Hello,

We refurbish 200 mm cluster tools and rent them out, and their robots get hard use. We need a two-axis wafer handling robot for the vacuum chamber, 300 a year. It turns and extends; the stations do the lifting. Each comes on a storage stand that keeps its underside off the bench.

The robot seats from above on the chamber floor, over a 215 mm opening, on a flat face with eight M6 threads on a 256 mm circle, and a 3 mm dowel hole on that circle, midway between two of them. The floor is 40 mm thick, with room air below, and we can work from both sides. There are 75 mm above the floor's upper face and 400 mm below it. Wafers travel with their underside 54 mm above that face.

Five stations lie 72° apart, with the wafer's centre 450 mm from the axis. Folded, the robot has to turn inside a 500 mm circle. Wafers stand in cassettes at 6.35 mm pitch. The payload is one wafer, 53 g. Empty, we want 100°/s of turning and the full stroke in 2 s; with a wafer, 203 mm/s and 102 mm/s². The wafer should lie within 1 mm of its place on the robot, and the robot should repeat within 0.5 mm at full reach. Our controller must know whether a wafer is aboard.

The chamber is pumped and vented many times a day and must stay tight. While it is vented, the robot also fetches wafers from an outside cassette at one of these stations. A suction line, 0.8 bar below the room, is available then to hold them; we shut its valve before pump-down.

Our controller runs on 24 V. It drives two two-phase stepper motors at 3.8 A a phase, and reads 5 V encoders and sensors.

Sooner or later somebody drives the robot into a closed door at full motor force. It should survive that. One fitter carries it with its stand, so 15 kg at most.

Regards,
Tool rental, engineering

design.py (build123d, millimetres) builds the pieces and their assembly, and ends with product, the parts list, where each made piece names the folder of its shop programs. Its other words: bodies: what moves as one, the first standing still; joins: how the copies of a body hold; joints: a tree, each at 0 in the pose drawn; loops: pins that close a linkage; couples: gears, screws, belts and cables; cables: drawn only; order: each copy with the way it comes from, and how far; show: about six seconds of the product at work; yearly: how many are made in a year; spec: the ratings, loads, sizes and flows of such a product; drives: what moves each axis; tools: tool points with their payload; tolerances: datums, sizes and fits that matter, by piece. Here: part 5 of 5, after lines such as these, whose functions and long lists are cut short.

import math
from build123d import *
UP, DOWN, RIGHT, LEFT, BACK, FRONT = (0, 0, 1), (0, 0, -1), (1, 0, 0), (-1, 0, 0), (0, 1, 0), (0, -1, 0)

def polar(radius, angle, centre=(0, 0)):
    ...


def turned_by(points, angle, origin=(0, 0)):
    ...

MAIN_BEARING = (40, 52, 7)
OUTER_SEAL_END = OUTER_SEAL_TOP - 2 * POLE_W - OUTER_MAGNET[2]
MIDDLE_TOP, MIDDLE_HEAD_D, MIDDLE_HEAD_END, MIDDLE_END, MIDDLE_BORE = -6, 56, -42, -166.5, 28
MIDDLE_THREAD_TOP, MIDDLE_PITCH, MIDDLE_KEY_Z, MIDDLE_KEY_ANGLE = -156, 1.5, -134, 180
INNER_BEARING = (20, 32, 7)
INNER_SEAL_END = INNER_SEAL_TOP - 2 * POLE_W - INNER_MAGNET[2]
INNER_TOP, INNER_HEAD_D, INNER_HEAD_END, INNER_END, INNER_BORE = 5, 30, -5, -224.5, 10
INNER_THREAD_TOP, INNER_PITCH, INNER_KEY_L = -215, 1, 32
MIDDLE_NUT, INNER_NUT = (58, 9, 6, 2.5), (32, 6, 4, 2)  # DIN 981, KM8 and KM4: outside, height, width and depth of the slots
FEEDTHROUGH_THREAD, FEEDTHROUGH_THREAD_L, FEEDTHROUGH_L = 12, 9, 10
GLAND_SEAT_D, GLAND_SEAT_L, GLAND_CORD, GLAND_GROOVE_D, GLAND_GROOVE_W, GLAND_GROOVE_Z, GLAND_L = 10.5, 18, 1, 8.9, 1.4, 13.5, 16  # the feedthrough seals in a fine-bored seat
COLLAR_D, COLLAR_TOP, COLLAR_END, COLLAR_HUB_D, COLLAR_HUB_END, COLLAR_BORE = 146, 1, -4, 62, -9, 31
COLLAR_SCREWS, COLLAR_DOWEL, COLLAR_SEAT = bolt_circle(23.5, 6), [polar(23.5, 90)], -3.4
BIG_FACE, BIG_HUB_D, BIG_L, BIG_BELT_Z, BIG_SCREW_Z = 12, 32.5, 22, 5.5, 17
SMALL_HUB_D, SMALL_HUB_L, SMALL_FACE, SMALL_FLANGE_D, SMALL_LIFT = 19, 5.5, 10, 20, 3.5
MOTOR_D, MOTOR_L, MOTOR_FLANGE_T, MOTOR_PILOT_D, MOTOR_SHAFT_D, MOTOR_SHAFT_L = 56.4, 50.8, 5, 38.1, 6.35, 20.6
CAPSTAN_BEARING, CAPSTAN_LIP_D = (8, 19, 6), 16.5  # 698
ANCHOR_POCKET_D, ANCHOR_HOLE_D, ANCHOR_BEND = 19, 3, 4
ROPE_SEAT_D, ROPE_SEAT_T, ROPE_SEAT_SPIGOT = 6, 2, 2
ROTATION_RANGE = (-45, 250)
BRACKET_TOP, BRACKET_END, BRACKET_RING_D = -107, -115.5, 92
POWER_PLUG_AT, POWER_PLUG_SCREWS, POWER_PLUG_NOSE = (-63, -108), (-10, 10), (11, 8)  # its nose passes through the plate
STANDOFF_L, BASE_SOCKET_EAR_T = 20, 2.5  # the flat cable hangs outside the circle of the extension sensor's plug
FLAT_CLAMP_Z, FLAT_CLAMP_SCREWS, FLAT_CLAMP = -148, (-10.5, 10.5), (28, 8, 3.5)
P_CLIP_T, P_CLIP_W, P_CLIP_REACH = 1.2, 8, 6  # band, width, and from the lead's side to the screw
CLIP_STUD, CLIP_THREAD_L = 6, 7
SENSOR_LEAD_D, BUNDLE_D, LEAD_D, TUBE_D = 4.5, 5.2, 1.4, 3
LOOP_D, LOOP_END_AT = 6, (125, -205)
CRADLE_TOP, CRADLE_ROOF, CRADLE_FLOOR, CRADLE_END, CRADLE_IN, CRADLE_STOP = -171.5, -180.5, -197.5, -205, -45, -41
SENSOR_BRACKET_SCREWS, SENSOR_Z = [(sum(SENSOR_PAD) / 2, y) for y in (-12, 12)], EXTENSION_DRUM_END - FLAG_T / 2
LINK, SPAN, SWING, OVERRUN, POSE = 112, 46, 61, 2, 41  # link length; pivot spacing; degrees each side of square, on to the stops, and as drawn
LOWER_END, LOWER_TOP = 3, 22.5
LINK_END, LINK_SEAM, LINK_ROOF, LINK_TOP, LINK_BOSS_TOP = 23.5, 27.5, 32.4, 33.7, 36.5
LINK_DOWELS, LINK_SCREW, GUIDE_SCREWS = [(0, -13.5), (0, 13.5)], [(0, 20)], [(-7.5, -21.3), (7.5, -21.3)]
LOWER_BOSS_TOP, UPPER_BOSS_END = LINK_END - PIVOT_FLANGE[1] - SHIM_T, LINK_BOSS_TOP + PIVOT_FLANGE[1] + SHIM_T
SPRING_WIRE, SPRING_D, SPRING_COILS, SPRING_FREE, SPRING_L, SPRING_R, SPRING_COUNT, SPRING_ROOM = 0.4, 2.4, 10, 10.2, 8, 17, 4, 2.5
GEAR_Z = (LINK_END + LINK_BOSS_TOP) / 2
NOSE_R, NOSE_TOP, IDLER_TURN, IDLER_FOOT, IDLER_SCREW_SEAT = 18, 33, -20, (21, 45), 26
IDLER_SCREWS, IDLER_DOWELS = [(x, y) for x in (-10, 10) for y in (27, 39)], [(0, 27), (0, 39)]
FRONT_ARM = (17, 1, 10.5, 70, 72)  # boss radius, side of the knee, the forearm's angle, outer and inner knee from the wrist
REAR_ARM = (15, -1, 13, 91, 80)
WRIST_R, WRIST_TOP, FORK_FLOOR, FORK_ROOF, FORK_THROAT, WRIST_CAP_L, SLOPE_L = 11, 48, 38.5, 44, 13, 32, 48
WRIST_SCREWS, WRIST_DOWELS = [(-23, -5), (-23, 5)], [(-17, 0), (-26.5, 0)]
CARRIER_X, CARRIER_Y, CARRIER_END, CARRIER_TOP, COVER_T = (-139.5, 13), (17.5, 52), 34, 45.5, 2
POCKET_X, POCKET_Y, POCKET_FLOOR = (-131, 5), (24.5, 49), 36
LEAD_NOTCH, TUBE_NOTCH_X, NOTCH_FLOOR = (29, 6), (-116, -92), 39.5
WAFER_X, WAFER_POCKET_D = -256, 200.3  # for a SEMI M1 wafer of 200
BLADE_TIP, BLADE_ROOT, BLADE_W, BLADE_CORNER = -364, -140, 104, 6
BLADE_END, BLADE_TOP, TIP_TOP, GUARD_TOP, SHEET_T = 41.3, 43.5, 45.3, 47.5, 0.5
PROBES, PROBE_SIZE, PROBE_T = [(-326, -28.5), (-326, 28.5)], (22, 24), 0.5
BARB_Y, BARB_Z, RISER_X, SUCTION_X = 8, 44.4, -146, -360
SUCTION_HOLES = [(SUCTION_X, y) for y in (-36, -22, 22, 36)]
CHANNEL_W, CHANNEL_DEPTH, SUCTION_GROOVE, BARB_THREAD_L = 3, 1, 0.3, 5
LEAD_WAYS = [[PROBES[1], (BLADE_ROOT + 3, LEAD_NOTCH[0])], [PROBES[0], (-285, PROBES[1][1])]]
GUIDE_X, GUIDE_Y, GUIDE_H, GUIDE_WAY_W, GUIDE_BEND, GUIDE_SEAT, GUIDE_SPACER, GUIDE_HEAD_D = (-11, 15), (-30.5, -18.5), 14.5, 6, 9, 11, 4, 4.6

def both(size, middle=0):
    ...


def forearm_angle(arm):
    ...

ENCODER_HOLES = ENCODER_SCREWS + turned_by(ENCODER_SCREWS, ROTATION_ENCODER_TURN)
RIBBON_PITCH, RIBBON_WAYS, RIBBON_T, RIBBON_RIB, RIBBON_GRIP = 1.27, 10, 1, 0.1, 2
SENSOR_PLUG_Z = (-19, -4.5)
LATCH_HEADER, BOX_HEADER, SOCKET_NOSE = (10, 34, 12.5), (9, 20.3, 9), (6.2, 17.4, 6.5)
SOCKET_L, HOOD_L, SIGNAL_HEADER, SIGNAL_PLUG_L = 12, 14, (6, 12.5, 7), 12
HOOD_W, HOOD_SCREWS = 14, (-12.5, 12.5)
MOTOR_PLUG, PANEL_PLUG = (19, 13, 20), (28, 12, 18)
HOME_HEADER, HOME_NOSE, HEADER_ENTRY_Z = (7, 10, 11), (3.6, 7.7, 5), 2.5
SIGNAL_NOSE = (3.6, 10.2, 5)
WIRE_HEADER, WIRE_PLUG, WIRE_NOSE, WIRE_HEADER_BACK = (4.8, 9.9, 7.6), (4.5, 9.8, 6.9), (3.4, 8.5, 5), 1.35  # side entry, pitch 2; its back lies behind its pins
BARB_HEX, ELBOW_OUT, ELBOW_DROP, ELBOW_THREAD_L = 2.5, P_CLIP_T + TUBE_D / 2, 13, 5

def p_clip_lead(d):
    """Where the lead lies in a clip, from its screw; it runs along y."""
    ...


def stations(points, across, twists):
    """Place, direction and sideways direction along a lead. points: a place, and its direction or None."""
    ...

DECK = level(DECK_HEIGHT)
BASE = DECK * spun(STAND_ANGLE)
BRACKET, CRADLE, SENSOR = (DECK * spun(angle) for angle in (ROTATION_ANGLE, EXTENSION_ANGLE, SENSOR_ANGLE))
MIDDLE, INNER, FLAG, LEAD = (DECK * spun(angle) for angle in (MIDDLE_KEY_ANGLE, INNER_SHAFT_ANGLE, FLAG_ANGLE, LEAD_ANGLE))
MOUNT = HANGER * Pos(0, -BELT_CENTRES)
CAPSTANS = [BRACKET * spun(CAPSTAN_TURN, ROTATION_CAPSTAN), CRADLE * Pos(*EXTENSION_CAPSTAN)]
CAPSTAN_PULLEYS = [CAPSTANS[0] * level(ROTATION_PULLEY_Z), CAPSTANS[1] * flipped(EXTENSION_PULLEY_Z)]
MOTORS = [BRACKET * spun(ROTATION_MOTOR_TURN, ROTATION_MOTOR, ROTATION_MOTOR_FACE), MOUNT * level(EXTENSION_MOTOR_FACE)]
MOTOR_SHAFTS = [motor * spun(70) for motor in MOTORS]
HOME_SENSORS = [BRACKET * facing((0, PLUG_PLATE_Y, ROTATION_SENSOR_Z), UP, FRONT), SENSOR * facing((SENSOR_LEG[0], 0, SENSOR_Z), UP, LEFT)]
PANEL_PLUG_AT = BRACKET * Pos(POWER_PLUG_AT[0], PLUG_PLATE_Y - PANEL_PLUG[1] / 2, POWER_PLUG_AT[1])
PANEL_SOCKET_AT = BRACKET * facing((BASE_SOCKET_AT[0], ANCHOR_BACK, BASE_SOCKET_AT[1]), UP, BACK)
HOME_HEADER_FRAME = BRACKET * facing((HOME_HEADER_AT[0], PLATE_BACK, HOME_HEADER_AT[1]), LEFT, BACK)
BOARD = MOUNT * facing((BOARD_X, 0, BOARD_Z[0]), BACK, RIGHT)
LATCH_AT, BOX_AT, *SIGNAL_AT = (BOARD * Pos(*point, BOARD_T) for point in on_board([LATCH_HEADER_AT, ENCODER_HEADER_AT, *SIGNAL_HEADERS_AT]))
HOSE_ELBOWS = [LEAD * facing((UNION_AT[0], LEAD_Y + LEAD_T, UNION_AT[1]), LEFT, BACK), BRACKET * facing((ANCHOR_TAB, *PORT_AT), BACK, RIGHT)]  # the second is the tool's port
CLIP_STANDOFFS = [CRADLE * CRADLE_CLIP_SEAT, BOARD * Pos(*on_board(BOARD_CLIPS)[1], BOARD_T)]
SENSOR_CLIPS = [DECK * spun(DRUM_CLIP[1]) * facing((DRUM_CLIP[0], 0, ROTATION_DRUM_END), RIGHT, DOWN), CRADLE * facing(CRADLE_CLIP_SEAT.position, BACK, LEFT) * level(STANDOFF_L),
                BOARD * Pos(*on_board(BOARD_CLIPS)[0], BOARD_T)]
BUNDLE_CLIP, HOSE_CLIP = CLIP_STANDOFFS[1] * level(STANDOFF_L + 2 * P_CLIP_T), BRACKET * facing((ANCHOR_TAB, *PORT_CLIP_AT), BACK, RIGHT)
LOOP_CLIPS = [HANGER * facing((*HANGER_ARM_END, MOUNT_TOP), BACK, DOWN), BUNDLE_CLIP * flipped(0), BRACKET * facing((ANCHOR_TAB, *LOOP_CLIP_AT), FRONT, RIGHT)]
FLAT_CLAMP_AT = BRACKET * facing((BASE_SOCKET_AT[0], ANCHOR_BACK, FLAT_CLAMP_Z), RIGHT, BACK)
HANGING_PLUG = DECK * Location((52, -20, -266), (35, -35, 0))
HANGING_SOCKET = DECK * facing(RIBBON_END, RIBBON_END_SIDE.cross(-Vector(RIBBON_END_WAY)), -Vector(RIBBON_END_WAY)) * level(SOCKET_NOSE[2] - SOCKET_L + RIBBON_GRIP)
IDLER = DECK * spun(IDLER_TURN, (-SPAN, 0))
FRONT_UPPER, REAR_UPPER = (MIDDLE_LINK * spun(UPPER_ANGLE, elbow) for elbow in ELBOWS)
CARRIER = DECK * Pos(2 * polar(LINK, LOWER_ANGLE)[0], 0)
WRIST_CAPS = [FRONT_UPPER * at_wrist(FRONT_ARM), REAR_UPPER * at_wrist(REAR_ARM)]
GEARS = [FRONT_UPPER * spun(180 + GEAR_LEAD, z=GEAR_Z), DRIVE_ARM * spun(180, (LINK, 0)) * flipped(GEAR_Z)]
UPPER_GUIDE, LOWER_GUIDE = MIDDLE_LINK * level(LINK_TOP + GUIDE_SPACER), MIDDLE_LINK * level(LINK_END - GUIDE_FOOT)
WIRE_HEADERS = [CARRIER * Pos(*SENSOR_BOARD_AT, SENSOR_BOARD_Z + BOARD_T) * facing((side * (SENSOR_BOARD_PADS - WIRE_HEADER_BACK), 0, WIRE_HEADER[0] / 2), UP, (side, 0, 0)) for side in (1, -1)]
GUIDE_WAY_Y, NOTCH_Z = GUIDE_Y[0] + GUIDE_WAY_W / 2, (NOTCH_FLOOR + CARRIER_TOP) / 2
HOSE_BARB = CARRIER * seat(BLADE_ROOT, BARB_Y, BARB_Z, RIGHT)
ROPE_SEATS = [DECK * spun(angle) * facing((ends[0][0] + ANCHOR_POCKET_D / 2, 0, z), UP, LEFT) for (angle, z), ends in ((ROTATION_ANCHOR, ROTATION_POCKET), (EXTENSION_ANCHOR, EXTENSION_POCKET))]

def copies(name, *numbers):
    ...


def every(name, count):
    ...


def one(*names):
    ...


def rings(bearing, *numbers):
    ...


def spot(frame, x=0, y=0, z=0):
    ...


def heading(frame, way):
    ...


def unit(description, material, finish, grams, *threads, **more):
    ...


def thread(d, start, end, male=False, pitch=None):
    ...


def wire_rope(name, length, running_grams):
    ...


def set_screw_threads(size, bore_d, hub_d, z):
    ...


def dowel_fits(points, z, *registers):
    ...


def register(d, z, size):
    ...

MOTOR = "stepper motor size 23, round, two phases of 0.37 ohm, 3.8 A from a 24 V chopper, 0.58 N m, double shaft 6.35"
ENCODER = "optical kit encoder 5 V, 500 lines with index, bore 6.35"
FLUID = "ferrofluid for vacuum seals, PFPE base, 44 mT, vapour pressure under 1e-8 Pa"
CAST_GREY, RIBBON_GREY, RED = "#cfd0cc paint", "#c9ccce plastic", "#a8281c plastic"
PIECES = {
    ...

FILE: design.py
    "Pivot wave washer": unit("wave spring washer 17.2 x 22 x 0.3, for 17 mm shaft, free height 1.6, 50 N at 0.9", "stainless steel 17-7PH", "stainless steel", 0.35, flexible=True),
    "Wrist wave washer": unit("wave spring washer 10.2 x 16 x 0.2, for 10 mm shaft, free height 1.2, 30 N at 0.8", "stainless steel 17-7PH", "stainless steel", 0.2, flexible=True),
    "Lock washer": unit("spring lock washer M5, DIN 7980, square section, 5.1 x 8.8 x 1.6", "stainless steel 304", "stainless steel", 0.4),
    "Chamber O-ring": unit("O-ring 209.14 x 3.53, AS568-267, FKM", "rubber FKM", "black rubber", 12),  # stretched 2.5% on its groove's inner wall
    "Housing O-ring": unit("O-ring 63 x 2, FKM", "rubber FKM", "black rubber", 1.2),
    "Outer pole O-ring": unit("O-ring 49 x 1.5, FKM", "rubber FKM", "black rubber", 0.5),
    "Inner pole O-ring": unit("O-ring 29 x 1.5, FKM", "rubber FKM", "black rubber", 0.3),
    "Liner O-ring": unit("O-ring 36 x 1.5, FKM", "rubber FKM", "black rubber", 0.4),
    "Outer seal fluid": unit(f"{FLUID}, 0.15 ml", "ferrofluid", "black", 0.3),
    "Inner seal fluid": unit(f"{FLUID}, 0.08 ml", "ferrofluid", "black", 0.15),
    "Outer seal magnet": unit("ring magnet 51 x 43 x 5, samarium cobalt, axial", "samarium cobalt", "nickel", 25),
    "Inner seal magnet": unit("ring magnet 31 x 23 x 4, samarium cobalt, axial", "samarium cobalt", "nickel", 11),
    "Rotation key": unit("parallel key DIN 6885 A, 4 x 4 x 25", "steel C45", "steel", 3),
    "Extension key": unit("parallel key DIN 6885 A, 4 x 4 x 32", "steel C45", "steel", 3.9),
    "Elbow key": unit("parallel key DIN 6885 A, 5 x 5 x 10", "stainless steel 316", "stainless steel", 1.8),
    "Rotation nut": unit("self-locking bearing lock nut M40 x 1.5, size KM8, 58 x 9", "steel C45", "steel", 90, thread(MAIN_BEARING[0], (0, 0, 0), (0, 0, MIDDLE_NUT[1]), pitch=MIDDLE_PITCH)),
    "Extension nut": unit("self-locking bearing lock nut M20 x 1, size KM4, 32 x 6", "steel C45", "steel", 21, thread(INNER_BEARING[0], (0, 0, 0), (0, 0, INNER_NUT[1]), pitch=INNER_PITCH)),
    "Header standoff": unit("hexagon standoff M3 x 20, tapped at both ends", "aluminium 6061", "aluminium", 1.1, thread(3, (0, 0, 0), (0, 0, STANDOFF_L))),
    "Clip standoff": unit("male-female hexagon standoff M3 x 20 + 6, 5.5 across flats", "brass C360", "nickel", 4.4, thread(3, (0, 0, 0), (0, 0, -CLIP_STUD), True),
                          thread(3, (0, 0, STANDOFF_L), (0, 0, STANDOFF_L - CLIP_THREAD_L))),
    "Stand sleeve": unit("steel spacer, plain, for M6, 10 x 17", "mild steel S235", "zinc steel", 6.2),
    "Disc spacer": unit("aluminium spacer, plain, for M3, 6 x 15", "aluminium 6061", "aluminium", 0.8),
    "Board spacer": unit("aluminium spacer, plain, for M3, 6 x 5", "aluminium 6061", "aluminium", 0.3),
    "Wire block spacer": unit("aluminium spacer, plain, for M2.5, 4.5 x 4", "aluminium 6061", "aluminium", 0.1),
    "Shim": unit("inner ring spacer 17 x 20 x 0.5, ground", "stainless steel 303", "stainless steel", 0.35),
    "Gear washer": unit("shim ring 17 x 22 x 0.5, ground", "stainless steel 303", "stainless steel", 0.6),
    "Motor": unit(MOTOR, "laminated steel", "black paint", 580, *[thread(2.5, (x, y, -MOTOR_L), (x, y, 6 - MOTOR_L)) for x, y in ENCODER_HOLES]),
    "Motor shaft": unit(MOTOR, "stainless steel 303", "ground steel", 21),
    "Encoder": unit(ENCODER, "PC", "black plastic", 17),
    "Encoder hub": unit(ENCODER, "PC", "black plastic", 1),
    "Motor pulley": unit("timing pulley MXL, 28 teeth, 1/4 inch belt, bore 6.35", "aluminium 6061", "aluminium", 9, *set_screw_threads(3, MOTOR_SHAFT_D, SMALL_HUB_D, SMALL_HUB_L / 2)),
    "Capstan pulley": unit("timing pulley MXL, 110 teeth, 1/4 inch belt, bore 8", "aluminium 6061", "aluminium", 143, *set_screw_threads(4, CAPSTAN_BEARING[0], BIG_HUB_D, BIG_SCREW_Z)),
    "Timing belt": unit("timing belt MXL, 1/4 inch wide, endless, 142 teeth", "rubber", "black rubber", 2.2, flexible=True),
    "Keeper belt": unit("timing belt MXL, 1/4 inch wide, endless, 110 teeth", "rubber", "black rubber", 1.7, flexible=True),
    **wire_rope("Rotation rope", 2330, 8.8),
    **wire_rope("Extension rope", 1480, 5.2),
    "Feedthrough": unit("vacuum feedthrough M12 x 1, potted, 4 pins and tube stub", "stainless steel 304", "stainless steel", 17, thread(FEEDTHROUGH_THREAD, (0, 0, 0), (0, 0, 7.5), True)),
    "Feedthrough O-ring": unit("O-ring 8.5 x 1, FKM", "rubber FKM", "black rubber", 0.05),
    "Hose elbow": unit("barbed bulkhead elbow M3, for 3 x 2 tube", "PA6", "white plastic", 0.6, thread(3, (0, 0, 0), (0, 0, -ELBOW_THREAD_L), True)),
    "Hose barb": unit("hose barb M3, for 3 x 2 tube", "stainless steel 303", "stainless steel", 0.6, thread(3, (0, 0, 0), (0, 0, -4), True)),
    "Home sensor": unit("slotted optical sensor 5 V, logic output, slot 3.2", "PC", "black plastic", 2),
    "Sensor plug": unit("crimp plug, 3 way, pitch 2.54", "PA6", "#1c3f9c plastic", 1.2),
    "Wafer probe": unit("capacitive electrode, polyimide film, 22 x 24 x 0.5, with coaxial lead", "polyimide", "#6b2f2a plastic", 0.5),
    "Panel plug": unit("power plug with panel mount, 4 way, 9 A", "PA6", RED, 8, *[thread(3, (x, PANEL_PLUG[1] / 2, 0), (x, PANEL_PLUG[1] / 2 - 7, 0)) for x in POWER_PLUG_SCREWS]),
    "Motor plug": unit("power plug, 4 way, 9 A", "PA6", RED, 6),
    "Panel header": unit("crimp-on ribbon header with ears, 10 way, pitch 2.54, 1 A", "PBT-GF30", "black plastic", 2.5),
    "Home header": unit("keyed crimp header with ears, 3 way, pitch 2.54, 3 A", "PA6", "black plastic", 1.2),
    "Latch header": unit("latch header, 10 way, pitch 2.54, 1 A", "PBT-GF30", "black plastic", 5),
    "Hooded socket": unit("ribbon socket with hood and strain relief, 10 way, 1 A", "PBT-GF30", "black plastic", 9,
                          *[thread(2.5, (-HOOD_W / 2, y, HOOD_L / 2), (HOOD_W / 2, y, HOOD_L / 2)) for y in HOOD_SCREWS]),
    "Box header": unit("box header, 10 way, pitch 2.54, 1 A", "PBT-GF30", "black plastic", 1.6),
    "Ribbon socket": unit("ribbon socket, 10 way, pitch 2.54, 1 A", "PBT-GF30", "#d9d8cc plastic", 1.6),
    "Signal header": unit("shrouded header, 4 way, pitch 2.54, 3 A", "PBT-GF30", "black plastic", 0.7),
    "Signal plug": unit("crimp plug, 4 way, pitch 2.54, 3 A", "PA6", "black plastic", 0.8),
    "Wire header": unit("side-entry header, 4 way, pitch 2, 2 A", "PA6", "white plastic", 0.3),
    "Wire plug": unit("crimp plug, 4 way, pitch 2, 2 A", "PA6", "white plastic", 0.2),
    "Lead sleeve": unit("heat-shrink sleeve 6.4 x 6, FKM", "rubber FKM", "black rubber", 0.1, flexible=True),
    "Rotation ribbon": unit("ribbon cable, 10 way, pitch 1.27, 550 long", "PVC", RIBBON_GREY, 10, flexible=True),
    "Extension ribbon": unit("ribbon cable, 10 way, pitch 1.27, 270 long", "PVC", RIBBON_GREY, 4.5, flexible=True),
    "Ribbon sleeve": unit("heat-shrink sleeve 12 x 43", "PVC", "black plastic", 1.2, flexible=True),
    "Upper cable tie": unit("cable tie 3.6 x 200, nylon", "PA6", "black plastic", 0.9, flexible=True),
    "Lower cable tie": unit("cable tie 3.6 x 200, nylon", "PA6", "black plastic", 0.9, flexible=True),
    "Lead clip": unit("push-in cable clip, nylon, for a hole of 3.4", "PA6", "black plastic", 0.2, flexible=True),
    "Sensor lead clip": unit("nylon P-clip 4.5 mm, 8 wide, M3", "PA6", "black plastic", 0.4, flexible=True),
    "Bundle clip": unit("nylon P-clip 5 mm, 8 wide, M3", "PA6", "black plastic", 0.4, flexible=True),
    "Loop clip": unit("nylon P-clip 6 mm, 8 wide, M3", "PA6", "black plastic", 0.5, flexible=True),
    "Hose clip": unit("nylon P-clip 3 mm, 8 wide, M3", "PA6", "black plastic", 0.3, flexible=True),
    "Flat cable clamp": unit("flat cable clamp, nylon, for 10 way, two holes for M3, 21 apart", "PA6", "black plastic", 0.6),
}

BODIES = {
    "frame": one("Flange"),
    "turret": [*one("Middle shaft", "Rotation key", "Drum spacer", "Rotation drum", "Rotation nut", "Rope adjuster", "Adjuster screw", "Rope seat", "Rotation rope tail", "Rotation rope head", "Home disc",
                    "Seal liner", "Liner O-ring", "Seal spacer", "Inner seal magnet", "Collar", "Collar dowel", "Extension bracket", "Extension rope", "Hanger", "Motor mount",
                    "Motor post", "Lower cable tie", "Extension ribbon", "Ribbon sleeve", "Sensor bracket", "Connector board", "Cable guard", "Latch header", "Hooded socket", "Box header", "Ribbon socket",
                    "Motor plug", "Bundle clip", "Long clip screw", "Key set screw", "Idler bracket", "Idler pin", "Pivot wave washer", "Pivot cap"),
               *[copy for name in ("Main bearing inner ring", "Rotation stop pin", "Shaft bearing outer ring", "Inner pole ring", "Inner pole O-ring", "Inner seal fluid", "Bracket dowel", "Bracket screw", "Hanger screw", "Mount screw",
                                   "Sensor bracket screw", "Board spacer", "Board screw", "Guard screw", "Signal header", "Signal plug", "Hood screw", "Clip standoff", "Clip nut", "Loop clip", "Idler dowel", "Pivot bearing inner ring") for copy in every(name, 2)],
               *every("Sensor lead clip", 3), *every("Clip screw", 4), *every("Disc spacer", 3), *every("Disc screw", 3), *every("Collar screw", 6), *every("Lower motor screw", 3), *every("Idler screw", 4), *copies("Lock washer", 6, 7, 10), *copies("Washer", 2, 3),
               *copies("Capstan bearing outer ring", 3, 4), *copies("Encoder screw", 3, 4), *copies("Sensor screw", 3, 4), "Motor-2", "Encoder-2", "Timing belt-2", "Home sensor-2", "Sensor plug-2"],
    "drive arm": [*one("Drive arm", "Inner shaft", "Shaft spacer", "Extension key", "Extension drum", "Home flag", "Lead bracket", "Extension nut", "Feedthrough", "Feedthrough O-ring", "Hose elbow",
                       "Hose nut", "Hub dowel", "Extension rope tail", "Extension rope head"), "Key set screw-2", "Rope adjuster-2", "Adjuster screw-2", "Lock washer-11", "Rope seat-2",
                  *every("Shaft bearing inner ring", 2), *every("Extension stop pin", 2), *every("Flag screw", 2), *every("Hub screw", 4), "Gear shaft-1", "Elbow key-2",
                  *copies("Link bearing inner ring", 3, 4), *copies("Pivot bearing inner ring", 5, 6), *copies("Shim", 3, 4), "Pivot wave washer-3", *copies("Pivot cap", 3, 5)],
    "idler arm": ["Idler arm-1", *every("Pivot bearing outer ring", 4)],
    "middle link": [*one("Link case", "Link lid", "Link screw", "Upper wire block", "Lower wire block"), *every("Link bearing outer ring", 4), *every("Wire plate screw", 4),
                    *[copy for name in ("Link dowel", "Wire block spacer", "Wire block screw", "Wire plate", "Lead sleeve") for copy in every(name, 2)]],
    "front upper arm": [*one("Front upper arm", "Split gear shaft", "Loose gear", "Gear washer", "Elbow key", "Wrist cap"), *copies("Pivot bearing inner ring", 3, 4), "Pivot wave washer-2", *copies("Pivot cap", 2, 4),
                        *every("Link bearing inner ring", 2), *every("Shim", 2), *every("Gear spring", SPRING_COUNT), *every("Wrist bearing outer ring", 2), *every("Wrist cap screw", 2), *every("Wrist cap dowel", 2)],
    "rear upper arm": ["Rear upper arm-1", "Wrist cap-2", *copies("Pivot bearing outer ring", 5, 6), *copies("Wrist bearing outer ring", 3, 4), *copies("Wrist cap screw", 3, 4), *copies("Wrist cap dowel", 3, 4)],
    "blade": [*one("Blade", "Blade sheet", "Carrier", "Wrist bracket", "Sensor board", "Carrier cover", "Hose barb"), *every("Wrist bearing inner ring", 4), *every("Cover screw", 3),
              *every("Levelling screw", 3), "Lead sleeve-3", *[copy for name in ("Wrist pin", "Wrist wave washer", "Blade screw", "Carrier dowel", "Carrier screw", "Sensor board screw", "Wafer probe", "Wire header", "Wire plug") for copy in every(name, 2)]],
    "rotation capstan": [*one("Rotation capstan", "Capstan pulley", "Keeper belt"), *every("Capstan bearing inner ring", 2), *every("Capstan set screw", 2)],
    "extension capstan": ["Extension capstan-1", "Capstan pulley-2", *copies("Capstan bearing inner ring", 3, 4), *copies("Capstan set screw", 3, 4)],
    **{f"{axis} rotor": [f"Motor shaft-{k}", f"Motor pulley-{k}", f"Encoder hub-{k}", *copies("Motor set screw", 2 * k - 1, 2 * k)] for k, axis in ((1, "rotation"), (2, "extension"))},
}


def joined(how, host, names):
    return [[name, host, how] for name in names]


JOINS = [
    *[[f"Stand {a}-{k}", f"Stand {b}", "weld"] for k in (1, 2) for a, b in (("foot", f"post-{k}"), ("arm", f"post-{k}"), ("post", "tie-1"), ("foot", "tie-1"), ("post", "rail-1"), ("arm", "rail-1"),
                                                                            ("foot", f"cap-{k}"), ("arm", f"cap-{k + 2}"))],  # dressed flush under the pads and feet
    ["Rotation bracket-1", "Housing-1", "clamp"], ["Lead clip-1", "Plug plate-1", "snap"],
    ["Chamber O-ring-1", "Flange-1", "press"], ["Keeper belt-1", "Capstan pulley-1", "press"],  # both are stretched on
    ["Upper cable tie-1", "Motor-1", "tie"], ["Lower cable tie-1", "Motor-2", "tie"], ["Lower cable tie-1", "Ribbon sleeve-1", "tie"],
    ["Extension ribbon-1", "Ribbon socket-1", "crimp"], ["Rotation ribbon-1", "Ribbon socket-2", "crimp"],
    ["Ribbon sleeve-1", "Extension ribbon-1", "crimp"], ["Encoder-1", "Rotation ribbon-1", "crimp"], ["Encoder-2", "Extension ribbon-1", "crimp"],  # the sleeve is shrunk on, and each encoder is sold with its ribbon
    *[[f"Encoder hub-{k}", f"Motor shaft-{k}", "press"] for k in (1, 2)],
    *joined("solder", "Connector board-1", [*one("Latch header", "Box header"), *every("Signal header", 2)]), *joined("solder", "Sensor board-1", every("Wire header", 2)),
    # Plugs hold by their contacts and latches, and come off by hand
    ["Hooded socket-1", "Latch header-1", "press"], ["Ribbon socket-1", "Box header-1", "press"],
    *[[f"{plug} plug-{k}", f"{host}-{k}", "press"] for plug, host in (("Sensor", "Home sensor"), ("Signal", "Signal header"), ("Wire", "Wire header")) for k in (1, 2)],
    *joined("press", "Rotation drum-1", [*every("Rotation stop pin", 2), *every("Bracket dowel", 2), "Rope seat-1"]), *joined("press", "Extension drum-1", [*every("Extension stop pin", 2), "Rope seat-2"]),
    ["Rotation rope tail-1", "Rope adjuster-1", "linked"], ["Extension rope tail-1", "Rope adjuster-2", "linked"],
    ["Flange dowel-1", "Flange-1", "press"], ["Seal spacer-1", "Seal liner-1", "press"], *joined("press", "Collar-1", [*every("Idler dowel", 2), "Collar dowel-1"]),
    ["Hub dowel-1", "Inner shaft-1", "press"], ["Idler pin-1", "Idler bracket-1", "press"], *joined("press", "Link lid-1", every("Link dowel", 2)),
    *joined("press", "Wrist bracket-1", [*every("Wrist pin", 2), *every("Carrier dowel", 2)]), *joined("glue", "Blade-1", ["Blade sheet-1", *every("Wafer probe", 2)]),
    *joined("press", "Rotation capstan-1", copies("Capstan bearing inner ring", 1, 2)), *joined("press", "Extension capstan-1", copies("Capstan bearing inner ring", 3, 4)),
    ["Shaft bearing outer ring-2", "Middle shaft-1", "press"], *joined("press", "Idler arm-1", every("Pivot bearing outer ring", 4)), *joined("press", "Link lid-1", copies("Link bearing outer ring", 1, 3)),
    *joined("press", "Link case-1", copies("Link bearing outer ring", 2, 4)), *joined("press", "Rear upper arm-1", copies("Pivot bearing outer ring", 5, 6)),
    *[[f"Wrist bearing outer ring-{k + 1}", host, "press"] for k, host in enumerate(("Front upper arm-1", "Wrist cap-1", "Rear upper arm-1", "Wrist cap-2"))],
    *joined("press", "Front upper arm-1", copies("Wrist cap dowel", 1, 2)), *joined("press", "Rear upper arm-1", copies("Wrist cap dowel", 3, 4)),
]


def hinge(name, on, moves, frame, z, span=None):
    return {"name": name, "type": "hinge", "on": on, "moves": moves, "at": spot(frame, z=z), "axis": list(UP), **({"range": list(span)} if span else {})}


OUT, IN = -SWING - POSE, SWING - POSE  # the drive arm's turn to full reach, and to the fold
JOINTS = [  # the working ranges; pins stop the rotation at -50 and 253 degrees, and the extension 2 degrees past each end
    hinge("rotation", "frame", "turret", DECK, OUTER_SEAL_END, ROTATION_RANGE),
    hinge("extension", "turret", "drive arm", DECK, INNER_SEAL_END, (OUT, IN)),
    hinge("idler", "turret", "idler arm", IDLER, LOWER_TOP, (OUT, IN)),
    hinge("lower elbow", "drive arm", "middle link", REAR_UPPER, GEAR_Z, (-IN, -OUT)),
    hinge("front elbow", "middle link", "front upper arm", FRONT_UPPER, GEAR_Z, (-IN, -OUT)),
    hinge("rear elbow", "drive arm", "rear upper arm", REAR_UPPER, UPPER_BOSS_END, (-2 * IN, -2 * OUT)),
    hinge("wrist", "rear upper arm", "blade", CARRIER, FORK_FLOOR, (OUT, IN)),
    hinge("rotation capstan", "frame", "rotation capstan", CAPSTANS[0], BRACKET_TOP),
    hinge("extension capstan", "turret", "extension capstan", CAPSTANS[1], CRADLE_END),
    hinge("rotation motor", "frame", "rotation rotor", MOTORS[0], 0),
    hinge("extension motor", "turret", "extension rotor", MOTORS[1], 0),
]


def put(names, way=UP, travel=60):
    return {"put": list(names), "from": list(way), "travel": travel}


def group(name, steps, way=UP, travel=80):
    return [{"group": name, "steps": steps}, put([f"@{name}"], way, travel)]


def laid(names, how):
    return [{"put": [name], "in_place": how} for name in names]


def drive_unit(k, carrier, screws):
    """A motor with its encoder and pulley, on its plate."""
    return [put([carrier]), put([f"Motor-{k}", f"Motor shaft-{k}"], DOWN), put(screws, DOWN), put([f"Encoder-{k}", f"Encoder hub-{k}"], DOWN), put(copies("Encoder screw", 2 * k - 1, 2 * k), DOWN),
            put([f"Motor pulley-{k}"]), *[put([f"Motor set screw-{2 * k - 1 + n}"], heading(MOTOR_SHAFTS[k - 1], way), 8) for n, way in enumerate((RIGHT, FRONT))]]

def rope_steps(k, name):
    """One stop passes the capstan and the drum's hole, and gets its seat; the spool takes the other and draws the rope tight.

    The drum stands at the stop where least rope lies on it toward the spool. It is then run from stop to stop, and the spool drawn up again, until both free runs keep their note.
    """
    out = [round(v * (ANCHOR_POCKET_D - ROPE_SEAT_T) / 2, 3) for v in heading(ROPE_SEATS[k - 1], UP)]
    return [{"put": one(name, f"{name} tail", f"{name} head"), "in_place": "wound"}, {"put": [f"Rope seat-{k}"], "path": [out, [0, 0, -25]]},
            put([f"Rope adjuster-{k}"], DOWN, 12), put([f"Lock washer-{9 + k}"], DOWN, 10), put([f"Adjuster screw-{k}"], DOWN, 25)]


def capstan_set_screws(k):
    return [put([f"Capstan set screw-{2 * k - 1 + n}"], heading(CAPSTAN_PULLEYS[k - 1], way), 14) for n, way in enumerate((RIGHT, FRONT))]


def elbow_steps(k):
    return [put([f"Hose elbow-{k}"], heading(HOSE_ELBOWS[k - 1], UP), 12), put([f"Hose nut-{k}"], heading(HOSE_ELBOWS[k - 1], DOWN), 12)]


def clip_steps(clip, screw, place, nut=None):
    return [put([clip], heading(place, UP), 10), put([f"Clip screw-{screw}"], heading(place, UP), 10), *([put([f"Clip nut-{nut}"], heading(place, DOWN), 6)] if nut else [])]


def seal_steps(which, travel):
    """Over the shaft's tail, with the shaft in its upper bearing. Each pole ring is charged by a syringe once it is seated, so nothing wipes the fluid off."""
    poles = [group(f"{which.lower()} pole {k}", [put([f"{which} pole ring-{k}"]), *laid([f"{which} pole O-ring-{k}"], "opened")], DOWN, travel) for k in (1, 2)]
    return [*poles[0], *laid([f"{which} seal fluid-1"], "poured"), put([f"{which} seal magnet-1"], DOWN, travel), *poles[1], *laid([f"{which} seal fluid-2"], "poured")]


BEHIND, BESIDE = heading(BRACKET, BACK), heading(BOARD, UP)
ORDER = [
    put(["Stand tie-1"]), *[put([f"Stand {name}-{k}"], heading(BASE, (side, 0, 0))) for k, side in ((1, -1), (2, 1)) for name in ("foot", "post", "arm")], put(["Stand rail-1"]),
    put(every("Stand cap", 4), heading(BASE, FRONT)), put(["Stand sleeve-1"]), put(every("Side pad", 2)), put(["Rear pad-1"]), put(every("Pad screw", 6)),
    put(["Lifting yoke-1"], heading(BASE, BACK)), put(every("Yoke screw", 2), heading(BASE, BACK)),
    *group("flange", [put(["Flange-1"]), put(one("Chamber O-ring", "Flange dowel"), DOWN)]), put(["Stand bolt-1"]), put(["Stand nut-1"], DOWN),
    *group("housing", [put(["Housing-1"]), put(["Housing O-ring-1"]), put(rings("Main bearing", 1), DOWN, 80),  # built upside down
                       *group("middle shaft", [put(["Middle shaft-1"]), put(rings("Shaft bearing", 2), DOWN)], UP, 130), *seal_steps("Outer", 120),
                       put(["Bearing sleeve-1"], DOWN, 100), put(rings("Main bearing", 2), DOWN, 70), put(["Bearing retainer-1"], DOWN), put(every("Retainer screw", 4), DOWN),
                       put(["Drum spacer-1"], DOWN), put(["Rotation key-1"], heading(MIDDLE, RIGHT), 10)], DOWN),
    put(every("Lock washer", 4), DOWN, 10), put(every("Housing screw", 4), DOWN, 70),
    *group("inner shaft", [put(["Inner shaft-1"]), put(["Hub dowel-1"]), put(rings("Shaft bearing", 1), DOWN, 230),  # built upside down
                           *group("liner", [put(["Seal liner-1"]), *laid(["Liner O-ring-1"], "opened")], DOWN, 230), *seal_steps("Inner", 220), put(["Seal spacer-1"], DOWN, 200),
                           *group("feedthrough", [put(["Feedthrough-1"]), *laid(["Feedthrough O-ring-1"], "opened")], DOWN)], UP, 250),
    *group("collar", [put(["Collar-1"]), put(["Collar dowel-1", *every("Idler dowel", 2)])]), put(every("Collar screw", 6)),
    *group("rotation bracket", [put(["Rotation bracket-1"]), put(rings("Capstan bearing", 1), UP, 70), put(["Rotation capstan-1"], UP, 70), put(rings("Capstan bearing", 2)), put(["Stop block-1"], DOWN),
                                put(["Washer-1"]), put(["Lock washer-5"]), put(["Stop screw-1"])], DOWN, 120),
    put(["Clamp screw-1"], heading(BRACKET, FRONT)),
    *group("rotation drum", [put(["Rotation drum-1"]), put(every("Bracket dowel", 2), DOWN), put(every("Rotation stop pin", 2)), put(every("Disc spacer", 3)), put(["Home disc-1"]),
                             put(every("Disc screw", 3))], DOWN, 120),
    put(["Rotation nut-1"], DOWN, 80), put(["Key set screw-1"], heading(MIDDLE, RIGHT), 12), *rope_steps(1, "Rotation rope"),
    *group("extension sensor", [put(["Sensor bracket-1"]), put(["Home sensor-2"], heading(SENSOR, LEFT)), put(copies("Sensor screw", 3, 4), heading(SENSOR, LEFT)), put(["Sensor plug-2"], heading(SENSOR, RIGHT))], DOWN),
    put(every("Sensor bracket screw", 2), DOWN),
    {"group": "extension drum", "steps": [put(["Extension drum-1"]), put(["Shaft spacer-1"]), put(every("Extension stop pin", 2), DOWN), put(["Home flag-1"], DOWN), put(every("Flag screw", 2), DOWN)]},
    {**put(["@extension drum"], DOWN, 80), "turn": {"at": spot(DECK), "axis": list(UP), "angle": 20}},  # up the shaft, and its flag is swung into the sensor
    put(["Extension key-1"], DOWN),
    *group("lead bracket", [put(["Lead bracket-1"]), *elbow_steps(1)], DOWN),
    put(["Extension nut-1"], DOWN, 20), put(["Key set screw-2"], heading(INNER, RIGHT), 12),
    *group("extension bracket", [put(["Extension bracket-1"]), put(rings("Capstan bearing", 3), DOWN), put(["Extension capstan-1"], DOWN), put(rings("Capstan bearing", 4), DOWN)], heading(CRADLE, FRONT), 40),
    put(every("Bracket screw", 2), DOWN), *rope_steps(2, "Extension rope"),
    put(["Hanger-1"], DOWN), put(every("Hanger screw", 2), DOWN), put(["Capstan pulley-2"], DOWN), *capstan_set_screws(2),
    *group("extension motor", [*drive_unit(2, "Motor mount-1", every("Lower motor screw", 3)), put(["Motor post-1"], DOWN)], DOWN),
    put(copies("Washer", 2, 3), UP, 10), put(copies("Lock washer", 6, 7), UP, 10), put(every("Mount screw", 2), UP, 20), *laid(["Timing belt-2"], "wound"),
    put(every("Board spacer", 2), BESIDE, 10),
    *group("connector board", [put(["Connector board-1"]), put([*one("Latch header", "Box header"), *every("Signal header", 2)], BESIDE), put(["Cable guard-1"], heading(MOUNT, FRONT)),
                               put(every("Guard screw", 2), BESIDE), put(["Clip standoff-2"], BESIDE, 10), put(["Clip nut-2"], heading(BOARD, DOWN), 6),
                               *clip_steps("Sensor lead clip-3", 3, SENSOR_CLIPS[2], 1)], BESIDE, 10),
    put(every("Board screw", 2), BESIDE, 14), put([*one("Hooded socket", "Ribbon socket"), *every("Signal plug", 2)], BESIDE, 10), put(every("Hood screw", 2), heading(LATCH_AT, LEFT), 15), put(["Motor plug-1"], DOWN),
    *clip_steps("Sensor lead clip-1", 1, SENSOR_CLIPS[0]), put(["Clip standoff-1"], heading(CLIP_STANDOFFS[0], UP), 10), *clip_steps("Sensor lead clip-2", 2, SENSOR_CLIPS[1]),
    *clip_steps("Loop clip-1", 4, LOOP_CLIPS[0]), *[put([name], BESIDE, 12) for name in ("Loop clip-2", "Bundle clip-1", "Long clip screw-1")],
    *laid(one("Extension ribbon", "Ribbon sleeve"), "threaded"), *laid(["Lower cable tie-1"], "tied"),
    *group("rotation motor", drive_unit(1, "Motor plate-1", [*every("Upper motor screw", 3), "Short motor screw-1"]), heading(BRACKET, LEFT)),
    put(copies("Washer", 4, 5), UP, 10), put(copies("Lock washer", 8, 9), UP, 10), put(every("Plate screw", 2), UP, 20), put(["Capstan pulley-1"], UP, 24), *capstan_set_screws(1), *laid(one("Timing belt", "Keeper belt"), "wound"),
    *group("plug plate", [put(["Plug plate-1"]), put(one("Home sensor", "Panel plug"), heading(BRACKET, FRONT)), put(every("Sensor screw", 2), heading(BRACKET, FRONT)),
                          put([*every("Sensor nut", 2), *copies("Plug plate screw", 3, 4), *every("Header standoff", 2)], BEHIND), put(every("Header screw", 2), heading(BRACKET, FRONT)),
                          *group("anchor plate", [put(["Anchor plate-1"]), *elbow_steps(2), *clip_steps("Hose clip-1", 5, HOSE_CLIP, 3), put(["Flat cable clamp-1"], BEHIND),
                                                  put(every("Flat clamp screw", 2), BEHIND), put(copies("Clip nut", 4, 5), heading(BRACKET, FRONT)), *clip_steps("Loop clip-3", 6, LOOP_CLIPS[2], 6)], BEHIND),
                          put(["Panel header-1"], BEHIND), put(copies("Header screw", 3, 4), BEHIND), put(["Sensor plug-1"], BEHIND), put(["Lead clip-1"], heading(BRACKET, RIGHT)),
                          put(["Home header-1"], BEHIND), put(every("Home header screw", 2), BEHIND), put(every("Home header nut", 2), heading(BRACKET, FRONT))], heading(BASE, BACK), 100),  # between the stand's posts
    put(every("Plug plate screw", 2), BEHIND, 20), *laid(["Rotation ribbon-1"], "threaded"), *laid(["Upper cable tie-1"], "tied"), put(["Ribbon socket-2"], heading(HANGING_SOCKET, DOWN), 10),
    *group("arm", [
        put(["Link lid-1"]), put(every("Link dowel", 2)), put(rings("Link bearing", 1, 3), DOWN), put(["Gear shaft-1"]),
        *group("split gear", [put(["Split gear shaft-1"]), put(every("Gear spring", SPRING_COUNT)), put(["Loose gear-1"]), put(["Gear washer-1"])]),
        put(["Link case-1"]), put(rings("Link bearing", 2, 4)), put(["Link screw-1"]),
        put(["Lower wire block-1"], DOWN), put(every("Wire block spacer", 2)), put(["Upper wire block-1"]), put(every("Wire block screw", 2)),
        put(copies("Shim", 1, 3), DOWN), put(copies("Shim", 2, 4)), *[put([f"Elbow key-{k + 1}"], heading(GEARS[k], RIGHT), 5) for k in (0, 1)], put(["Drive arm-1"], DOWN),
        *group("idler arm", [put(["Idler arm-1"]), put(rings("Pivot bearing", 1, 3), DOWN), put(rings("Pivot bearing", 2, 4)),
                             *group("idler bracket", [put(["Idler bracket-1"]), put(["Idler pin-1"])]), put(["Pivot wave washer-1"], DOWN), put(["Pivot cap-1"], DOWN)], DOWN),
        put(["Pivot wave washer-2"], DOWN), put(copies("Pivot cap", 2, 5), DOWN), put(["Front upper arm-1"]),
        *group("rear upper arm", [put(["Rear upper arm-1"]), put(rings("Pivot bearing", 6), DOWN), put(rings("Pivot bearing", 5))]), put(["Pivot wave washer-3"]), put(copies("Pivot cap", 3, 4))]),
    put([*every("Hub screw", 4), *every("Idler screw", 4)]), put(rings("Wrist bearing", 1, 3)), put(every("Wrist cap dowel", 4)),
    *group("carrier", [put(["Wrist bracket-1"]), put(every("Wrist pin", 2)), put(every("Carrier dowel", 2), BACK), put(["Carrier-1"], BACK), put(every("Carrier screw", 2), FRONT),
                       *group("sensor board", [put(["Sensor board-1"]), put(every("Wire header", 2))]), put(every("Sensor board screw", 2))]), put(every("Wrist wave washer", 2)),
    *[step for k in (1, 2) for step in group(f"wrist cap {k}", [put([f"Wrist cap-{k}"]), put(rings("Wrist bearing", 2 * k), DOWN)])], put(every("Wrist cap screw", 4)),
    *group("blade", [put(["Blade-1"]), put(every("Wafer probe", 2)), put(["Blade sheet-1"], DOWN), put(["Hose barb-1"], RIGHT), put(every("Levelling screw", 3))]), put(every("Blade screw", 2)),
    *[{"put": [f"Wire plug-{k}"], "path": [[5.5 * side, 0, 0], [0, 0, 30]]} for k, side in ((1, 1), (2, -1))], put(every("Lead sleeve", 2), FRONT), put(["Lead sleeve-3"]),
    put(every("Wire plate", 2), FRONT), put(every("Wire plate screw", 4), FRONT), put(["Carrier cover-1"]), put(every("Cover screw", 3)),
]


def way(body, frame, *points):
    """Points of a cable's way; a fourth to sixth number give its direction there."""
    return [(body, Vector(spot(frame, *p[:3])), Vector(heading(frame, p[3:])) if p[3:] else None) for p in points]


def strands(points, across, members, twist=0, held=1):
    """Cables side by side along one way. members: diameter, finish, and the place in the bundle, across and square to it. The twist ends before the last points, which are held."""
    found = stations([p[1:] for p in points], across, [twist * min(1, k / (len(points) - held)) for k in range(len(points))])
    return [{"d": d, "finish": finish, "through": [[p[0], [round(c, 2) for c in here + side * u + ahead.cross(side) * v], [round(c, 3) for c in ahead]] for p, (here, ahead, side) in zip(points, found)]}
            for d, finish, u, v in members]


def lead(d, finish, points):
    return strands(points, (0.3, 0.5, 0.8), [(d, finish, 0, 0)])


FLAT_CABLE = [(RIBBON_PITCH, "#26262a plastic", (k - (RIBBON_WAYS - 1) / 2) * RIBBON_PITCH, 0) for k in range(RIBBON_WAYS)]
CORE_ROWS = sorted(polar(row * RIBBON_PITCH, 60, ((k - 1.5) * RIBBON_PITCH, 0)) for row, places in ((-1, (1, 2, 3)), (0, (0, 1, 2, 3)), (1, (0, 1, 2))) for k in places)
GATHERED_CABLE = [(d, finish, *place) for (d, finish, _, _), place in zip(FLAT_CABLE, CORE_ROWS)]  # the same ten cores in their sleeve
BLUE = "#2f86d6 plastic"
TUBE_AT = (0.8, 0)  # in the bundle; the leads lie round it
BLADE_LEADS = [(LEAD_D, finish, *polar((TUBE_D + LEAD_D) / 2, 237 - 38 * k, TUBE_AT)) for k, finish in enumerate(("white plastic", "#e3c52c plastic", BLUE, BLUE))]
SENSOR_CORES = [(1, finish, k - 1, 0) for k, finish in enumerate((RED, "white plastic", "black plastic"))]
MOTOR_CORES = [(1.3, finish, *polar(1, 90 * k)) for k, finish in enumerate((RED, BLUE, "#2f7d4a plastic", "black plastic"))]
MOTOR_LEAD_END, SENSOR_LEAD_END = (85, 2, -268, 0.8, -0.3, -0.5), (81, 7, -198)
SUCTION_TUBE = [(TUBE_D, "clear", *TUBE_AT)]
PLUG_PINS, WIRE_PLUG_END = SIGNAL_HEADER[2] - SIGNAL_NOSE[2], WIRE_HEADER[2] - WIRE_NOSE[2] + WIRE_PLUG[2]
PLUG_TOP = PLUG_PINS + SIGNAL_PLUG_L
LOWER_LOOP = [*way("drive arm", INNER, (24, 0, 14, *RIGHT)), *way("drive arm", DECK, (62, 6, 14), (91, -35, 13.5), (99, -74, 13.5)),
              *way("middle link", LOWER_GUIDE, (GUIDE_X[1] + 3, GUIDE_WAY_Y, -GUIDE_BEND, *LEFT))]
UPPER_LOOP = [*way("middle link", UPPER_GUIDE, (GUIDE_X[1] + 3, GUIDE_WAY_Y, GUIDE_BEND, *RIGHT), (46, -19, GUIDE_BEND - 1)), *way("rear upper arm", DECK, (125, -88, 45), (158, -55, 41)),
              *way("blade", CARRIER, (28, 13, 41), (CARRIER_X[1] + 1, LEAD_NOTCH[0], NOTCH_Z, *LEFT))]
ARM_WAY = [  # up the inner shaft, round the drive arm, through both wire blocks and round the wrists
    *way("drive arm", INNER, (-1.5, 0, INNER_END + GLAND_L, *UP), (-1.5, 0, 3, *UP), (9.5, 0, 14, *RIGHT)), *LOWER_LOOP,
    *way("middle link", LOWER_GUIDE, (GUIDE_BEND, GUIDE_WAY_Y, -GUIDE_BEND, *LEFT), (0, GUIDE_WAY_Y, 0, *UP)),
    *way("middle link", UPPER_GUIDE, (0, GUIDE_WAY_Y, 0, *UP), (GUIDE_BEND, GUIDE_WAY_Y, GUIDE_BEND, *RIGHT)), *UPPER_LOOP, *way("blade", CARRIER, (-5, LEAD_NOTCH[0], NOTCH_Z, *LEFT)),
]
FLAT_TWIST = 142
PROBE_LEAD_Z = BLADE_END + CHANNEL_DEPTH / 2


def probe_lead(side, *last):
    """A coaxial lead from its plug on the sensor board, through the notch and along the blade's channel."""
    along = [(k, LEAD_NOTCH[0] - 0.2 + side / 2, PROBE_LEAD_Z, *LEFT) for k in (POCKET_X[0], LEAD_WAYS[1][1][0] + 3)]
    return lead(0.8, "white plastic", way("blade", WIRE_HEADERS[1], (0, 2 * side, WIRE_PLUG_END, *UP)) + way("blade", CARRIER, *along, *last))


def through_clip(body, place, d, way_on, lift=0):
    """Both ends of a clip. way_on: 1 or -1, along its y; lift: a place in its bundle."""
    across, _, up = p_clip_lead(d)
    return way(body, place, *[(across, way_on * y, up + lift, 0, way_on, 0) for y in both(P_CLIP_W)])


ELBOW_BARBS = [(0, 0, -ELBOW_THREAD_L - 5, *UP), (0, -ELBOW_DROP - 5, ELBOW_OUT)]
FORK_WAY = tuple((Vector(PROBES[0]) - Vector(LEAD_WAYS[1][1])).normalized())
FLAT_START = way("turret", LATCH_AT, (6, 0, LATCH_HEADER[2] + HOOD_L + 3.5, *RIGHT)) + way("turret", DECK, (20, -21, -243), (35, -14, -245), (41, 5, -241), (40, 27, -234), (34, 48, -224))
SERVICE_LOOP = [  # from the hanger's clip down to the clip under the shaft; from there 260 mm hang free under the turning drive, up to the anchor plate's clip
    *way("turret", DECK, (17, 58.5, -216, -1, 0, 0.15)), *through_clip("turret", LOOP_CLIPS[0], LOOP_D, -1), *way("turret", DECK, (-30, 31, -248), (-12, -4, -274)), *through_clip("turret", LOOP_CLIPS[1], LOOP_D, 1),
    *way("frame", DECK, (-28, 47, -350, -0.4, 0.9, 0.15), (-49, 90, -320), (-62, 110, -270)), *through_clip("frame", LOOP_CLIPS[2], LOOP_D, -1), *way("frame", BRACKET, (-37, 110.5, -176.5, 0.6, -0.8, 0.3)),
]
FLAT_END = (way("frame", FLAT_CLAMP_AT, *[(0, y, RIBBON_PITCH / 2, *FRONT) for y in both(FLAT_CLAMP[1])[::-1]])
            + way("frame", PANEL_SOCKET_AT, *[(x, 0, BASE_SOCKET_EAR_T / 2, *RIGHT) for x in (-BOX_HEADER[0], RIBBON_GRIP)]))


def flat_cable():
    """From the hooded socket to the panel header: flat at both ends, and gathered in its sleeve between them."""
    flat, gathered = (strands(FLAT_START + SERVICE_LOOP + FLAT_END, UP, cores, FLAT_TWIST, len(FLAT_END)) for cores in (FLAT_CABLE, GATHERED_CABLE))
    sleeved = slice(len(FLAT_START), -len(FLAT_END))
    for core, in_sleeve in zip(flat, gathered):
        core["through"][sleeved] = in_sleeve["through"][sleeved]
    return flat + lead(LOOP_D, "black plastic", SERVICE_LOOP)


CABLES = [
    *probe_lead(1, (*PROBES[1], PROBE_LEAD_Z + 0.3, *LEFT)),
    *probe_lead(-1, (*(Vector(*LEAD_WAYS[1][1], PROBE_LEAD_Z) + Vector(FORK_WAY) * 3), *FORK_WAY), (*PROBES[0], PROBE_LEAD_Z + 0.3, *FORK_WAY)),
    *strands(ARM_WAY + way("blade", CARRIER, (-21, 34, NOTCH_Z)) + way("blade", WIRE_HEADERS[0], (0, 0, WIRE_PLUG_END, *DOWN)), heading(INNER, BACK), BLADE_LEADS),
    *strands(ARM_WAY + way("blade", CARRIER, (-85, LEAD_NOTCH[0], 43, *LEFT), (-106, 20, 43.3), (BLADE_ROOT + BARB_HEX + 5, BARB_Y + TUBE_AT[0], BARB_Z, *LEFT)), heading(INNER, BACK), SUCTION_TUBE),
    *lead(6, "clear", LOWER_LOOP), *lead(6, "clear", UPPER_LOOP),  # a sleeve round leads and tube on each free loop
    # The suction goes from the feedthrough to the elbow on the lead bracket. From there a hose swings in to the clip under the shaft, and loops under the turning drive to the tool's port.
    *lead(TUBE_D, "clear", way("drive arm", LEAD, (4, 0, INNER_END - FEEDTHROUGH_L, *DOWN), (6.2, 3.6, -242, 0.35, 0.7, -0.62)) + way("drive arm", HOSE_ELBOWS[0], ELBOW_BARBS[0])),
    *lead(TUBE_D, "clear", way("drive arm", HOSE_ELBOWS[0], (*ELBOW_BARBS[1], *FRONT)) + through_clip("turret", BUNDLE_CLIP, BUNDLE_D, -1, TUBE_AT[0])
          + way("frame", DECK, (-4, 6, -325), (-26, 42, -340), (-58, 88, -322), (-70, 104, -270), (-69, 102, -205)) + through_clip("frame", HOSE_CLIP, TUBE_D, 1) + way("frame", HOSE_ELBOWS[1], (*ELBOW_BARBS[1], *BACK))),
    # The blade leads twist on the axis, between the feedthrough's potting and that clip.
    *strands(way("drive arm", DECK, (-1, -2, INNER_END - FEEDTHROUGH_L, *DOWN), (-1, -2, -248, *DOWN)) + through_clip("turret", BUNDLE_CLIP, BUNDLE_D, -1) + way("turret", MOUNT, (59, 12, -312), (61, -6, -305), (59, -17, -295))
             + way("turret", SIGNAL_AT[1], (0, 0, PLUG_TOP, *DOWN), (0, 0, PLUG_PINS, *DOWN)), heading(MOUNT, RIGHT), BLADE_LEADS),
    *lead(4, "#5b5d61 plastic", way("turret", MOUNT, (6, -26, -270, 0.3, -0.7, -0.6), (11, -34, -284), (16, -39, -308), (34, -37, -320), (52, -32, -307), (55, -25, -283), (56, -6, -270), (65, 2, -264), (76, 4, -264), MOTOR_LEAD_END)),
    *strands(way("turret", MOUNT, MOTOR_LEAD_END) + way("turret", HANGING_PLUG, (-MOTOR_PLUG[0] / 2, 0, 0, *RIGHT), (3 - MOTOR_PLUG[0] / 2, 0, 0, *RIGHT)), UP, MOTOR_CORES),
    *lead(4, "#5b5d61 plastic", way("frame", DECK, (-55, -79, -137, -0.2, 1, 0), (-66, -48, -137), (-77, -5, -139), (-79, 34, -139)) + way("frame", PANEL_PLUG_AT, (-9, 0, -PANEL_PLUG[2] / 2, *UP))),
    # The extension sensor's lead goes round the back in three clips, outside the sweep of flag and lead bracket; its cores go on to the plugs.
    *strands(way("turret", SENSOR, (*SENSOR_LEAD_END, *DOWN), (84, 6, -206), (84, -1, -208), (81, -8, -204), (84, -8, SENSOR_Z), (88, -3.5, SENSOR_Z, *BACK)), heading(SENSOR, RIGHT), SENSOR_CORES),

    *lead(SENSOR_LEAD_D, "black rubber", way("turret", SENSOR, (*SENSOR_LEAD_END, *UP), (82, 8, -173), (71, 20, -160), (54, 34, -162)) + through_clip("turret", SENSOR_CLIPS[0], SENSOR_LEAD_D, -1)
          + way("turret", DECK, (-8, 61, -165), (-36, 52, -177)) + through_clip("turret", SENSOR_CLIPS[1], SENSOR_LEAD_D, 1) + way("turret", DECK, (-45, 42, -226), (-44, 26, -242), (-35, 4, -244), (-23, -13, -250))
          + through_clip("turret", SENSOR_CLIPS[2], SENSOR_LEAD_D, -1)),
    *strands(through_clip("turret", SENSOR_CLIPS[2], SENSOR_LEAD_D, -1)[1:] + way("turret", MOUNT, (44, 20, -278), (55, 15, -280)) + way("turret", SIGNAL_AT[0], (0, 0, PLUG_TOP, *DOWN), (0, 0, PLUG_PINS, *DOWN)),
             heading(MOUNT, BACK), SENSOR_CORES),
    *lead(3, "black rubber", way("frame", HOME_SENSORS[0], (0, 0, SENSOR_PLUG_Z[0], *DOWN)) + way("frame", BRACKET, (2, 102, -109), (14, 99, -96), (32, 88, -99), (38, 79, -110)) + way("frame", HOME_HEADER_FRAME, (-10, 0, HEADER_ENTRY_Z, *RIGHT), (0, 0, HEADER_ENTRY_Z, *RIGHT))),
    *flat_cable(),
]

# The two sides of a dowelled joint are reamed apart, and go together without fitting.
TOLERANCES = {
    "Link lid": dowel_fits(LINK_DOWELS, LINK_SEAM - 2), "Link case": dowel_fits(LINK_DOWELS, LINK_SEAM + 2),
    "Middle shaft": dowel_fits(turned_by(COLLAR_DOWEL, -MIDDLE_KEY_ANGLE), MIDDLE_TOP - 2, register(MIDDLE_HEAD_D, MIDDLE_TOP - 2, "h7")),
    "Collar": dowel_fits([*COLLAR_DOWEL, *turned_by(IDLER_DOWELS, IDLER_TURN, (-SPAN, 0))], COLLAR_TOP - 2, register(MIDDLE_HEAD_D, MIDDLE_TOP - 2, "H7")),
    "Idler bracket": dowel_fits(IDLER_DOWELS, COLLAR_TOP + 2), "Wrist cap": dowel_fits(WRIST_DOWELS, FORK_ROOF + 2),
    **{f"{name} upper arm": dowel_fits(turned_by(WRIST_DOWELS, forearm_angle(arm), (LINK, 0)), FORK_ROOF - 2) for name, arm in (("Front", FRONT_ARM), ("Rear", REAR_ARM))},
}

product = {
    "name": "Two-axis vacuum wafer robot, 200 mm",
    "yearly": 300,
    "pieces": PIECES,
    "bodies": BODIES,
    "joins": JOINS,
    "joints": JOINTS,
    "loops": [{"between": ["idler arm", "front upper arm"], "at": spot(FRONT_UPPER, z=LOWER_TOP), "axis": list(UP)},
              {"between": ["front upper arm", "blade"], "at": spot(WRIST_CAPS[0], z=FORK_FLOOR), "axis": list(UP)}],
    "couples": [{"follows": "front elbow", "drive": "lower elbow", "ratio": 1, "between": ["Split gear shaft-1", "Gear shaft-1"]},
                *[couple for k, axis in ((1, "Rotation"), (2, "Extension")) for couple in (
                    {"follows": f"{axis.lower()} capstan", "drive": axis.lower(), "between": one(f"{axis} capstan", f"{axis} drum"), "belt": f"{axis} rope-1", "crossed": True},
                    {"follows": f"{axis.lower()} motor", "drive": f"{axis.lower()} capstan", "between": [f"Motor pulley-{k}", f"Capstan pulley-{k}"], "belt": f"Timing belt-{k}"})]],
    # Peak is the motor's holding torque of 0.58 N m through 29.6 and 24.0 to 1; rated keeps the belts under 35 N.
    # The speeds are those of the empty blade; with a wafer the controller keeps it to 203 mm/s and 102 mm/s2.
    "drives": [{"joint": "rotation", "by": ["Motor-1", "Motor shaft-1"], "rated": 8, "peak": 17, "speed": 100, "brake": False},
               {"joint": "extension", "by": ["Motor-2", "Motor shaft-2"], "rated": 6.5, "peak": 13, "speed": 80, "brake": False}],
    "tools": [{"on": "Blade-1", "at": spot(CARRIER, WAFER_X, 0, BLADE_TOP), "payload_kg": 0.053}],
    # The controller holds supply, fuses, drivers and stop button; the stop button cuts both drivers. The tool's panels guard belts and ropes.
    # 24 V, two chopper drivers, 3.8 A a phase: rotation motor by its lead and the panel plug, extension motor by its lead and the hanging plug.
    # The tool's lead to that plug crosses the rotation tied along the flat cable's service loop.
    # 5 V, 0.3 A: rotation encoder by the grey ribbon; rotation home sensor by its own lead and the 3-way home header; connector board by the panel header and the black flat cable.
    # From that board: extension encoder (grey ribbon), extension home sensor (black lead), blade sensor board (four leads through the inner shaft, pin to pin), and from it both probes.
    "cables": CABLES,
    "tolerances": TOLERANCES,
    "order": ORDER,
    "show": [{"move": {"rotation": angle, "extension": reach}, "seconds": seconds} for angle, reach, seconds in ((0, OUT, 1.6), (0, IN, 1.6), (150, IN, 1.6), (150, OUT, 1.6))],
    "spec": {"grams": 12600, "volts": 24,
             # The suction, 0.8 bar below the room, holds a wafer on the tip pad while the lock is vented, between the outside cassette and the storage elevator.
             # The tool's valve shuts the port before pump-down; in vacuum the wafer rides in the pocket.
             "flows": [{"of": "air", "bar": 0.8, "in": spot(CARRIER, *SUCTION_HOLES[0], TIP_TOP - 0.8), "out": spot(HOSE_BARB, z=BARB_HEX + 4), "bore": 0.8}],
             "mates": [["Flange-1", "PCD 256"], ["Motor plate-1", "NEMA 23"], ["Motor mount-1", "NEMA 23"]]},
}
